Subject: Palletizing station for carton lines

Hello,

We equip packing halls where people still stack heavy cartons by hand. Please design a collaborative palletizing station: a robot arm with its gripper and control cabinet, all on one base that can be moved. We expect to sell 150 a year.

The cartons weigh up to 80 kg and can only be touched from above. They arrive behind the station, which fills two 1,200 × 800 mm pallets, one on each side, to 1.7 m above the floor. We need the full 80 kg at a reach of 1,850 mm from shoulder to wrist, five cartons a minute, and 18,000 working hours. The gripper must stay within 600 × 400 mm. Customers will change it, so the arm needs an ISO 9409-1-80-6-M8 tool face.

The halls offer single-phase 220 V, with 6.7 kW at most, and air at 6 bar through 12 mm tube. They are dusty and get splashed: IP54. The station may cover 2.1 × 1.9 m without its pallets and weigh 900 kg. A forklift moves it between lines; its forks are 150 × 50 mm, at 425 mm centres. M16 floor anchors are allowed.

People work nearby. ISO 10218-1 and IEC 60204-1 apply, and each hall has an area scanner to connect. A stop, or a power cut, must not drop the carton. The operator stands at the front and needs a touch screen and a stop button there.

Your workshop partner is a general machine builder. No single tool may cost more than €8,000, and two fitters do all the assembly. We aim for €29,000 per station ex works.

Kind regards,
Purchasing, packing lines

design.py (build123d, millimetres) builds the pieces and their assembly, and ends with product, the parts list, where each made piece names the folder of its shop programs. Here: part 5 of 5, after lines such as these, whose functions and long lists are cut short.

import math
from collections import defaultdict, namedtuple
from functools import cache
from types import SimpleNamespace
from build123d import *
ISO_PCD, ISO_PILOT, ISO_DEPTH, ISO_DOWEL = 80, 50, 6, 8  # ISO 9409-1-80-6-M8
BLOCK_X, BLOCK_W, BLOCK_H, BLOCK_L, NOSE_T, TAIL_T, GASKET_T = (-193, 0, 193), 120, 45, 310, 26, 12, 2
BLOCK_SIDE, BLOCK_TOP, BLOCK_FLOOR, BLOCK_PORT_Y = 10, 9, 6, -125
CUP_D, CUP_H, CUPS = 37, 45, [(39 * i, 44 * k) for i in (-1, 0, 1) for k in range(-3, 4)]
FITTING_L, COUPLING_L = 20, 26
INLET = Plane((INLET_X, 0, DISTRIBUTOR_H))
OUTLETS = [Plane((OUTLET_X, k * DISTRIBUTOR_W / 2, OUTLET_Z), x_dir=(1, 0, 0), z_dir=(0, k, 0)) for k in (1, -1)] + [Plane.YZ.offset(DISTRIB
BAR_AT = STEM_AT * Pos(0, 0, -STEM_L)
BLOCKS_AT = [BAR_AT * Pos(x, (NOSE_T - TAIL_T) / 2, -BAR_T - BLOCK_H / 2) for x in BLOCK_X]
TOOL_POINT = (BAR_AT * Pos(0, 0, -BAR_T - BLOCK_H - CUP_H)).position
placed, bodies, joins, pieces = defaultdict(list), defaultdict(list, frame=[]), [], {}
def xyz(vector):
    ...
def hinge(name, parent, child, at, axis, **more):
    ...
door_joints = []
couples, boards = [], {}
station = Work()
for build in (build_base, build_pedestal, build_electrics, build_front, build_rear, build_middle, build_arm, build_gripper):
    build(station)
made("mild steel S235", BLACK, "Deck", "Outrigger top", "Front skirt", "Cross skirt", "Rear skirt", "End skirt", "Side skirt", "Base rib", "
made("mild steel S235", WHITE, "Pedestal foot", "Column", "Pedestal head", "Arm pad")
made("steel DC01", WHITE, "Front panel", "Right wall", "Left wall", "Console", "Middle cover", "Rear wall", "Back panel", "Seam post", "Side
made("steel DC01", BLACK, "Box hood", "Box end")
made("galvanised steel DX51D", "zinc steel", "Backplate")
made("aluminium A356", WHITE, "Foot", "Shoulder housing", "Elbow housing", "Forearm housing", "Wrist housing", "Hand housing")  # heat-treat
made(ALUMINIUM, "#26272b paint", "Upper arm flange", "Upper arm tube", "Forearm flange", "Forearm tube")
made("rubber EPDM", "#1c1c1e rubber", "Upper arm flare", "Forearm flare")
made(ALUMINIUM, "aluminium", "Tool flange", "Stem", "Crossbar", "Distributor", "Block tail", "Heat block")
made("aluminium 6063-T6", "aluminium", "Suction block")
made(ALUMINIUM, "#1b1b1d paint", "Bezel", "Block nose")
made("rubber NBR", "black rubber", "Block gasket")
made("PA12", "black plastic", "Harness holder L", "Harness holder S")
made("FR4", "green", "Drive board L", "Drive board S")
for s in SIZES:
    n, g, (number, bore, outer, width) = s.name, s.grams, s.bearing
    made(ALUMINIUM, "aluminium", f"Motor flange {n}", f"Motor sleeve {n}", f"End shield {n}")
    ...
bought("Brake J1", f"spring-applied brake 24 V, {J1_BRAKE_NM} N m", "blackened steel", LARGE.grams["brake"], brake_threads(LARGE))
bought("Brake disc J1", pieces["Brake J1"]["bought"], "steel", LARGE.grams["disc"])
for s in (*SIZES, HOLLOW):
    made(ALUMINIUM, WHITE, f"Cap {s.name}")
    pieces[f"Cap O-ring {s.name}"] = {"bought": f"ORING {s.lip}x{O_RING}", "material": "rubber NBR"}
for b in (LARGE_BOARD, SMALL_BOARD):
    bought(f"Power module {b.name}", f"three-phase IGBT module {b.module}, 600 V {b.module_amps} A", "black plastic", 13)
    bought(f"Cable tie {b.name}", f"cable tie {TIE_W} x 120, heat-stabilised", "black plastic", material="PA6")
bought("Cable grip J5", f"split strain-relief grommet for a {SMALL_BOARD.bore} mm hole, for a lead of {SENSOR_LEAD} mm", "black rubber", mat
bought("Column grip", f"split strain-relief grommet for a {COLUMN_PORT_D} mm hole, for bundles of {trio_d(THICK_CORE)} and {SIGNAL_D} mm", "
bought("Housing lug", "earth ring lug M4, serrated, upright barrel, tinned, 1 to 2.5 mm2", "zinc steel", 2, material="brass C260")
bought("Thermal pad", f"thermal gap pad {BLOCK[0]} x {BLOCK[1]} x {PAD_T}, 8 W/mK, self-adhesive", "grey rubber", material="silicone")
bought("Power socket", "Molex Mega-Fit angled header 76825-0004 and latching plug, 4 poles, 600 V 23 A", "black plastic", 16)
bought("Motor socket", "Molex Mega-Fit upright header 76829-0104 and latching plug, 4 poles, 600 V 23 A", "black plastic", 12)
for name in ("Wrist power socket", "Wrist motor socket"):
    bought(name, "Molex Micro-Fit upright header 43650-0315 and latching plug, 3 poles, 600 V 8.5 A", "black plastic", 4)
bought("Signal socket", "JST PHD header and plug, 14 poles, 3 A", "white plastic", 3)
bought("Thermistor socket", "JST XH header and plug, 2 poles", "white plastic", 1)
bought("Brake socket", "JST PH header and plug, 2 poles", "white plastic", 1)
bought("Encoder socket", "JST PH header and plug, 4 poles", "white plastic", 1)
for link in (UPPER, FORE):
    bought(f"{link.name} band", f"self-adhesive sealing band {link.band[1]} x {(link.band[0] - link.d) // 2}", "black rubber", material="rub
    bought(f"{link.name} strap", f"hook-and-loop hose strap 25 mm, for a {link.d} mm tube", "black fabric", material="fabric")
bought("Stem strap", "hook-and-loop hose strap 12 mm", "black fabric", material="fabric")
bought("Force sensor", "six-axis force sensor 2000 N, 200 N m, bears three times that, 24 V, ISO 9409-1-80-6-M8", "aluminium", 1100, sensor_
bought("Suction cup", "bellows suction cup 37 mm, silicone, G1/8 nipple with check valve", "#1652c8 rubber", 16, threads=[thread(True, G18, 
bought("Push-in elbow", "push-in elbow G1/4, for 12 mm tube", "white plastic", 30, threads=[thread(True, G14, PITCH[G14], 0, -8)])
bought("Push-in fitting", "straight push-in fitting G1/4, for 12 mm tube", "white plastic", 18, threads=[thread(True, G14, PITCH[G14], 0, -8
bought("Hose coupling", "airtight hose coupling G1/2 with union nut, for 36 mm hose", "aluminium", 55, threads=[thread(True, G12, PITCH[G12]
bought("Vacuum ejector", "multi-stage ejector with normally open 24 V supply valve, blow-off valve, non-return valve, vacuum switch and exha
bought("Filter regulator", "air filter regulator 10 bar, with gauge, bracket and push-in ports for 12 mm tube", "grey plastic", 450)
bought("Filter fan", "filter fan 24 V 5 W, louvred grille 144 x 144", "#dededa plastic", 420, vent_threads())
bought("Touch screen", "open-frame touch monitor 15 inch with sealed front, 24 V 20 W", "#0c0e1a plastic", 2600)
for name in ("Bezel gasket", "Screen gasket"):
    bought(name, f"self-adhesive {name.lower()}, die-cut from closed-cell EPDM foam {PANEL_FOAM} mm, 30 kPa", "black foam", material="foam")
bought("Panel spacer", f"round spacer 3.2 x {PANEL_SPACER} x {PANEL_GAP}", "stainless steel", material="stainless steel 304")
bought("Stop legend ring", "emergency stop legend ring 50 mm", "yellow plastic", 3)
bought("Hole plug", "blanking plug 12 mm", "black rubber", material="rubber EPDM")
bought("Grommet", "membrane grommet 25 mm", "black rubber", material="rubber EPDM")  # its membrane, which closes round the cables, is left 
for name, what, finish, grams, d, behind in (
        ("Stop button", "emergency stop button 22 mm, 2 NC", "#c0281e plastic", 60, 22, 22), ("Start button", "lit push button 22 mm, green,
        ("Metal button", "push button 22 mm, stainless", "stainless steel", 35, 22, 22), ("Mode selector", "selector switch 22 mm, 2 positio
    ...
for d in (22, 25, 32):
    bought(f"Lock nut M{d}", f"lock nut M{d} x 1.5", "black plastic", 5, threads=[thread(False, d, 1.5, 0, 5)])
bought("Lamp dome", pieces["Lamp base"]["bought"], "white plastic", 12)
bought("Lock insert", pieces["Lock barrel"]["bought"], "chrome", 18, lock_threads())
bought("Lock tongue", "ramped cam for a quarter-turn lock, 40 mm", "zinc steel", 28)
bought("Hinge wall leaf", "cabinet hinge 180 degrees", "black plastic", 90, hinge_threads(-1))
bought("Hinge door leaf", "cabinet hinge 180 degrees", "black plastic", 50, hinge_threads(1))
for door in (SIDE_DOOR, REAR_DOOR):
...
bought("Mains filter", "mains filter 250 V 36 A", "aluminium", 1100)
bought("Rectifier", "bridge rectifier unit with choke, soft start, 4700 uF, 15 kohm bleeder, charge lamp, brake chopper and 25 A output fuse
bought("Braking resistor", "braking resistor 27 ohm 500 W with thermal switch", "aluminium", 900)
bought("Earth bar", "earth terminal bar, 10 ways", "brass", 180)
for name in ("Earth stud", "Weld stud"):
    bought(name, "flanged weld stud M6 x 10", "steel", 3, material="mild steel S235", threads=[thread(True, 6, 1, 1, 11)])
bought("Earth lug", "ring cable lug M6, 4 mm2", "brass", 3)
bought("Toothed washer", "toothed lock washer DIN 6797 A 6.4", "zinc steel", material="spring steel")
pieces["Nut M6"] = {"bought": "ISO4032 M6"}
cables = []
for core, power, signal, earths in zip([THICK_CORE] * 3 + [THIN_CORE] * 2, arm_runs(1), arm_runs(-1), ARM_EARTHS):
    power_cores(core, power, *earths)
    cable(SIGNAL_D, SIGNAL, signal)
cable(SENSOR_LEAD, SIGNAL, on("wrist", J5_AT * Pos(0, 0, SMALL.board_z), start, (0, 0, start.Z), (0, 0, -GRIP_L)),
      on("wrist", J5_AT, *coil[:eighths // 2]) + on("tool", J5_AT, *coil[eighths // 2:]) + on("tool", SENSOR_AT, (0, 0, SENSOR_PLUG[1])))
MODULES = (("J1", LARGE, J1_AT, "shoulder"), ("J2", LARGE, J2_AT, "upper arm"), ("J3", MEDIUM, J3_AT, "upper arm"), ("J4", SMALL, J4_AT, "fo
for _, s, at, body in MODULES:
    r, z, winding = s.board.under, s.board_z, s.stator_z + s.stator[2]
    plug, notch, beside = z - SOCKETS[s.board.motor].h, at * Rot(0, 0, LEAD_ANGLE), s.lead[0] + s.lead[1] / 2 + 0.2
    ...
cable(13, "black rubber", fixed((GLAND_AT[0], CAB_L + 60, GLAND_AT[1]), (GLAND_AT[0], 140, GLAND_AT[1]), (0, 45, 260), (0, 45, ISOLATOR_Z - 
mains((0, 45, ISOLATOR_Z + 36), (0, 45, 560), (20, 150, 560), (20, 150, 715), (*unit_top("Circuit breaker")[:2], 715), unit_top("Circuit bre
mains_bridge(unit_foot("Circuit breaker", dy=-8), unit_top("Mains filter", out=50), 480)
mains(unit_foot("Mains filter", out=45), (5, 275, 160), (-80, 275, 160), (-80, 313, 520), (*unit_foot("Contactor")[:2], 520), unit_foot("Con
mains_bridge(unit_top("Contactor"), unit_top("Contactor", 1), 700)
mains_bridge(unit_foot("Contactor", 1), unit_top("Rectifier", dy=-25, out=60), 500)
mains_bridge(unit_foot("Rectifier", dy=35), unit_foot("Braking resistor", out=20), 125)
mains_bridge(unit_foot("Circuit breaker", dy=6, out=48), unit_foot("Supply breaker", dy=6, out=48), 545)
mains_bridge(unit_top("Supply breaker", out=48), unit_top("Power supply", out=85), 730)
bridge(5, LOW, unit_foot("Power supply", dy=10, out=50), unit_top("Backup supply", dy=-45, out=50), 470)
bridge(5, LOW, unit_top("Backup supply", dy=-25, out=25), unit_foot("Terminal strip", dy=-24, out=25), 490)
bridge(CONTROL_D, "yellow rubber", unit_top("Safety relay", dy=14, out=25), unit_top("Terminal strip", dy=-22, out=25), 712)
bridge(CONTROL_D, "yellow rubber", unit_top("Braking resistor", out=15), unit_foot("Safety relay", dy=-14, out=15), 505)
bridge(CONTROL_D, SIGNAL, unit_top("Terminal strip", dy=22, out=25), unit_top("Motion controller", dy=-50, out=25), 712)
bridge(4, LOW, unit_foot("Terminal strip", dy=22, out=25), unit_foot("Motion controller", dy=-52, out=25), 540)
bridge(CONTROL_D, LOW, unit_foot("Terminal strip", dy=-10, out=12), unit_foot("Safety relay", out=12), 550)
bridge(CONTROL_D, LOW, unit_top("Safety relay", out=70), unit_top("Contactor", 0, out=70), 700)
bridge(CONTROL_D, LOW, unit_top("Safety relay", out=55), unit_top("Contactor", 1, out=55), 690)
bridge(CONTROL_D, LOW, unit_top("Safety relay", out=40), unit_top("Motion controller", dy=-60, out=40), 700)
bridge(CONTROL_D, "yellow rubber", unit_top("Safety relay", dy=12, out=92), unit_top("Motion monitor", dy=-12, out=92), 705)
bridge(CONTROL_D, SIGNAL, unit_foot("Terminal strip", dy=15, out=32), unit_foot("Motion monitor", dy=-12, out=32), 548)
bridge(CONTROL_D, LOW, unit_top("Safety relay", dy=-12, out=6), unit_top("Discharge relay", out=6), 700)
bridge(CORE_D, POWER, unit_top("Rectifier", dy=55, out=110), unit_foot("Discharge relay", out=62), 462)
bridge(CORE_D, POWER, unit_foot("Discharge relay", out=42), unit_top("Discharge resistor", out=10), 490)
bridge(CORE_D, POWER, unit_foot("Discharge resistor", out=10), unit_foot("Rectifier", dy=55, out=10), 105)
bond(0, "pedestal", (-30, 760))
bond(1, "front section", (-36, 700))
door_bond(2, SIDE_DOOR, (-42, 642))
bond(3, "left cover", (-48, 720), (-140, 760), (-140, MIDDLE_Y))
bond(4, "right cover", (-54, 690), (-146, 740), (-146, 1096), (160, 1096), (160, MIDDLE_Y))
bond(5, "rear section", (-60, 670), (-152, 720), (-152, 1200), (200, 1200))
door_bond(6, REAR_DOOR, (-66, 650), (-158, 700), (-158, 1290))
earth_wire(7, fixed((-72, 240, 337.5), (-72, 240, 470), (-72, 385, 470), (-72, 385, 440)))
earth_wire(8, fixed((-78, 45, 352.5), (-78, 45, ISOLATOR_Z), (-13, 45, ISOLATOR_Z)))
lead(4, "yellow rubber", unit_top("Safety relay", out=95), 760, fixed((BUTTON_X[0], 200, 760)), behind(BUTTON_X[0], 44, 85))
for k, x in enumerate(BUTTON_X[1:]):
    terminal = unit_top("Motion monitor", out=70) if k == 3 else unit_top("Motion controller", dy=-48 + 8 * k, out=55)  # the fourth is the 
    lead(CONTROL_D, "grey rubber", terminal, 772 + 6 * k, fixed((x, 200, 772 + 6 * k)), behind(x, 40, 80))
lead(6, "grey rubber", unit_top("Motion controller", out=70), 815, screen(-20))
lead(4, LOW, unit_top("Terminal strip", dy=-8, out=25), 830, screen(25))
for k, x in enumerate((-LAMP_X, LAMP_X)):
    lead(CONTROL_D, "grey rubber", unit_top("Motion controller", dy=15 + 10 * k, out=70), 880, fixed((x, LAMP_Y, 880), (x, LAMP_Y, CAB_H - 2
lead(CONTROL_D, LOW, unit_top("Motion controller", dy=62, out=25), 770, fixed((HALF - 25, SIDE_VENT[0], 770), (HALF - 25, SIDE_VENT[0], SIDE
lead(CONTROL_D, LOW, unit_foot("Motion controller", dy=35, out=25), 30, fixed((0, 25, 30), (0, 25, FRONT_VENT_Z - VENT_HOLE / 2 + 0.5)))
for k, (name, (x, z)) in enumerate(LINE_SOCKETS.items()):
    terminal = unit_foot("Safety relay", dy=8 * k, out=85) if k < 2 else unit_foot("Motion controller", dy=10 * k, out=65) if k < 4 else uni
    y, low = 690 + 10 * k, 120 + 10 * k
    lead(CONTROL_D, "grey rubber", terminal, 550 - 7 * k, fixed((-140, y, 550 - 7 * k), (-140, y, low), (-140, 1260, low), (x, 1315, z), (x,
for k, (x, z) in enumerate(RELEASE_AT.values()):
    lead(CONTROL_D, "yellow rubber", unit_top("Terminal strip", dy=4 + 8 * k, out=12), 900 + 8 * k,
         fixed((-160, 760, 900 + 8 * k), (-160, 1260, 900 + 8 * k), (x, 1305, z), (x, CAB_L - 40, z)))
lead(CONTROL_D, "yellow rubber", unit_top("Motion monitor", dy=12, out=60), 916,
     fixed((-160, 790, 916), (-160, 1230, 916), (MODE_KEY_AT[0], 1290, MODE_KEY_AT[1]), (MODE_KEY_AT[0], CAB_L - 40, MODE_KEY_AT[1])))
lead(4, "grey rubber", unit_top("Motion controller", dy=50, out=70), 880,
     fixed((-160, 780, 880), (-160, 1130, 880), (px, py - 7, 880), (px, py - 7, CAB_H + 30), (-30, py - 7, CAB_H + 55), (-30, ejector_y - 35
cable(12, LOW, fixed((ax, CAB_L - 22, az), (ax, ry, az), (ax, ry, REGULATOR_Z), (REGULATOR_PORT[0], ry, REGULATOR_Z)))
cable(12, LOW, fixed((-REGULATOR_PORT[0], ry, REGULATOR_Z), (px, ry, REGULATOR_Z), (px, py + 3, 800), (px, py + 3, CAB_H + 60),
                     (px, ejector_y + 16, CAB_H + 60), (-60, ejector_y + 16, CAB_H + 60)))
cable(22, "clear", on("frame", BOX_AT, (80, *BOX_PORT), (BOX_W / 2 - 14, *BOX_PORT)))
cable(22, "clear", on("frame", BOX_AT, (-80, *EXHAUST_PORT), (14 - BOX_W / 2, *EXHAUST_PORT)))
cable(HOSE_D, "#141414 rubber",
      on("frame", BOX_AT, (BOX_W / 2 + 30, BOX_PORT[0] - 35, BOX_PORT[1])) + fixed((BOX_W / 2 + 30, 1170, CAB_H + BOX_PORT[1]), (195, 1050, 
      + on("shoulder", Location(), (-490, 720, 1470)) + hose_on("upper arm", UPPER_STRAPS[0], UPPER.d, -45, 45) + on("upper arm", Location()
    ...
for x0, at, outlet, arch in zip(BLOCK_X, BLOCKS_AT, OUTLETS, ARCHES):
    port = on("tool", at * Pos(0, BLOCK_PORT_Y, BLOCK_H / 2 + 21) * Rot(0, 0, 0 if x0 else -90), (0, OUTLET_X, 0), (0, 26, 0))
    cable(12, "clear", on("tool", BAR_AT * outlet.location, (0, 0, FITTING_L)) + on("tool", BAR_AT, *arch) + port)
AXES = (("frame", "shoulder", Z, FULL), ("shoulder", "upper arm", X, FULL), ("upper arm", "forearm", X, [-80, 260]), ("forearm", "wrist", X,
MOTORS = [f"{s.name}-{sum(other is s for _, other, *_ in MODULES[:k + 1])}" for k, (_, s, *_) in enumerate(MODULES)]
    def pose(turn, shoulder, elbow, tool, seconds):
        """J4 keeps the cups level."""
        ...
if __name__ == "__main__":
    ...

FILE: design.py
    product = {
        "name": "Collaborative palletizing station, 80 kg",
        "yearly": 150,
        "pieces": pieces,
        "bodies": dict(bodies),
        "joins": joins,
        "joints": [*[hinge(name, parent, child, at, axis, range=travel) for (name, _, at, _), (parent, child, axis, travel) in zip(MODULES, AXES)],
                   *[hinge(f"{name} rotor", case, f"{name} rotor", at, axis) for (name, _, at, case), (_, _, axis, *_) in zip(MODULES, AXES)],
                   *door_joints],
        "couples": couples,
        "drives": [{"joint": name, "by": [f"Motor stator {n}", f"Motor rotor {n}"], "rated": s.rated, "peak": s.peak, "speed": s.speed, "brake": True}
                   for (name, s, *_), n in zip(MODULES, MOTORS)],
        "tools": [{"on": "Suction block-2", "at": xyz(TOOL_POINT), "payload_kg": 80}],
        "carries": [{"on": [f"Suction block-{k}" for k in (1, 2, 3)], "newtons": 785}],
        "cables": cables,
        "order": station.steps,
        "show": [pose(0, -25, -22, 0, 1), pose(0, -5, 0, 0, 0.7), pose(-90, -5, -5, 90, 1), pose(-90, -52, -22, 90, 1.1), pose(-90, -5, 0, 90, 0.9),
                 pose(90, -5, -5, -90, 1.6), pose(90, -45, -20, -90, 1), pose(0, 0, 0, 0, 1.3)],
        "spec": {"grams": 765000, "volts": 220, "watts": 6700, "ip": 54, "mates": [["Tool flange-1", f"PCD {ISO_PCD}"], ["Suction block-1", "G1/8"]],
                 "flows": [{"of": "air", "bar": 0.6, "bore": 4, "in": xyz((BLOCKS_AT[0] * Pos(0, 0, -BLOCK_H / 2 - CUP_H + 3)).position),
                            "out": xyz((BLOCKS_AT[0] * Pos(0, BLOCK_PORT_Y + 23, BLOCK_H / 2 + 21)).position)},
                           *[{"of": "air", "bar": 0.6, "bore": 8, "in": xyz((BAR_AT * face.offset(FITTING_L - 3).location).position),
                              "out": xyz((BAR_AT * INLET.offset(COUPLING_L - 3).location).position)} for face in OUTLETS]]},
    }
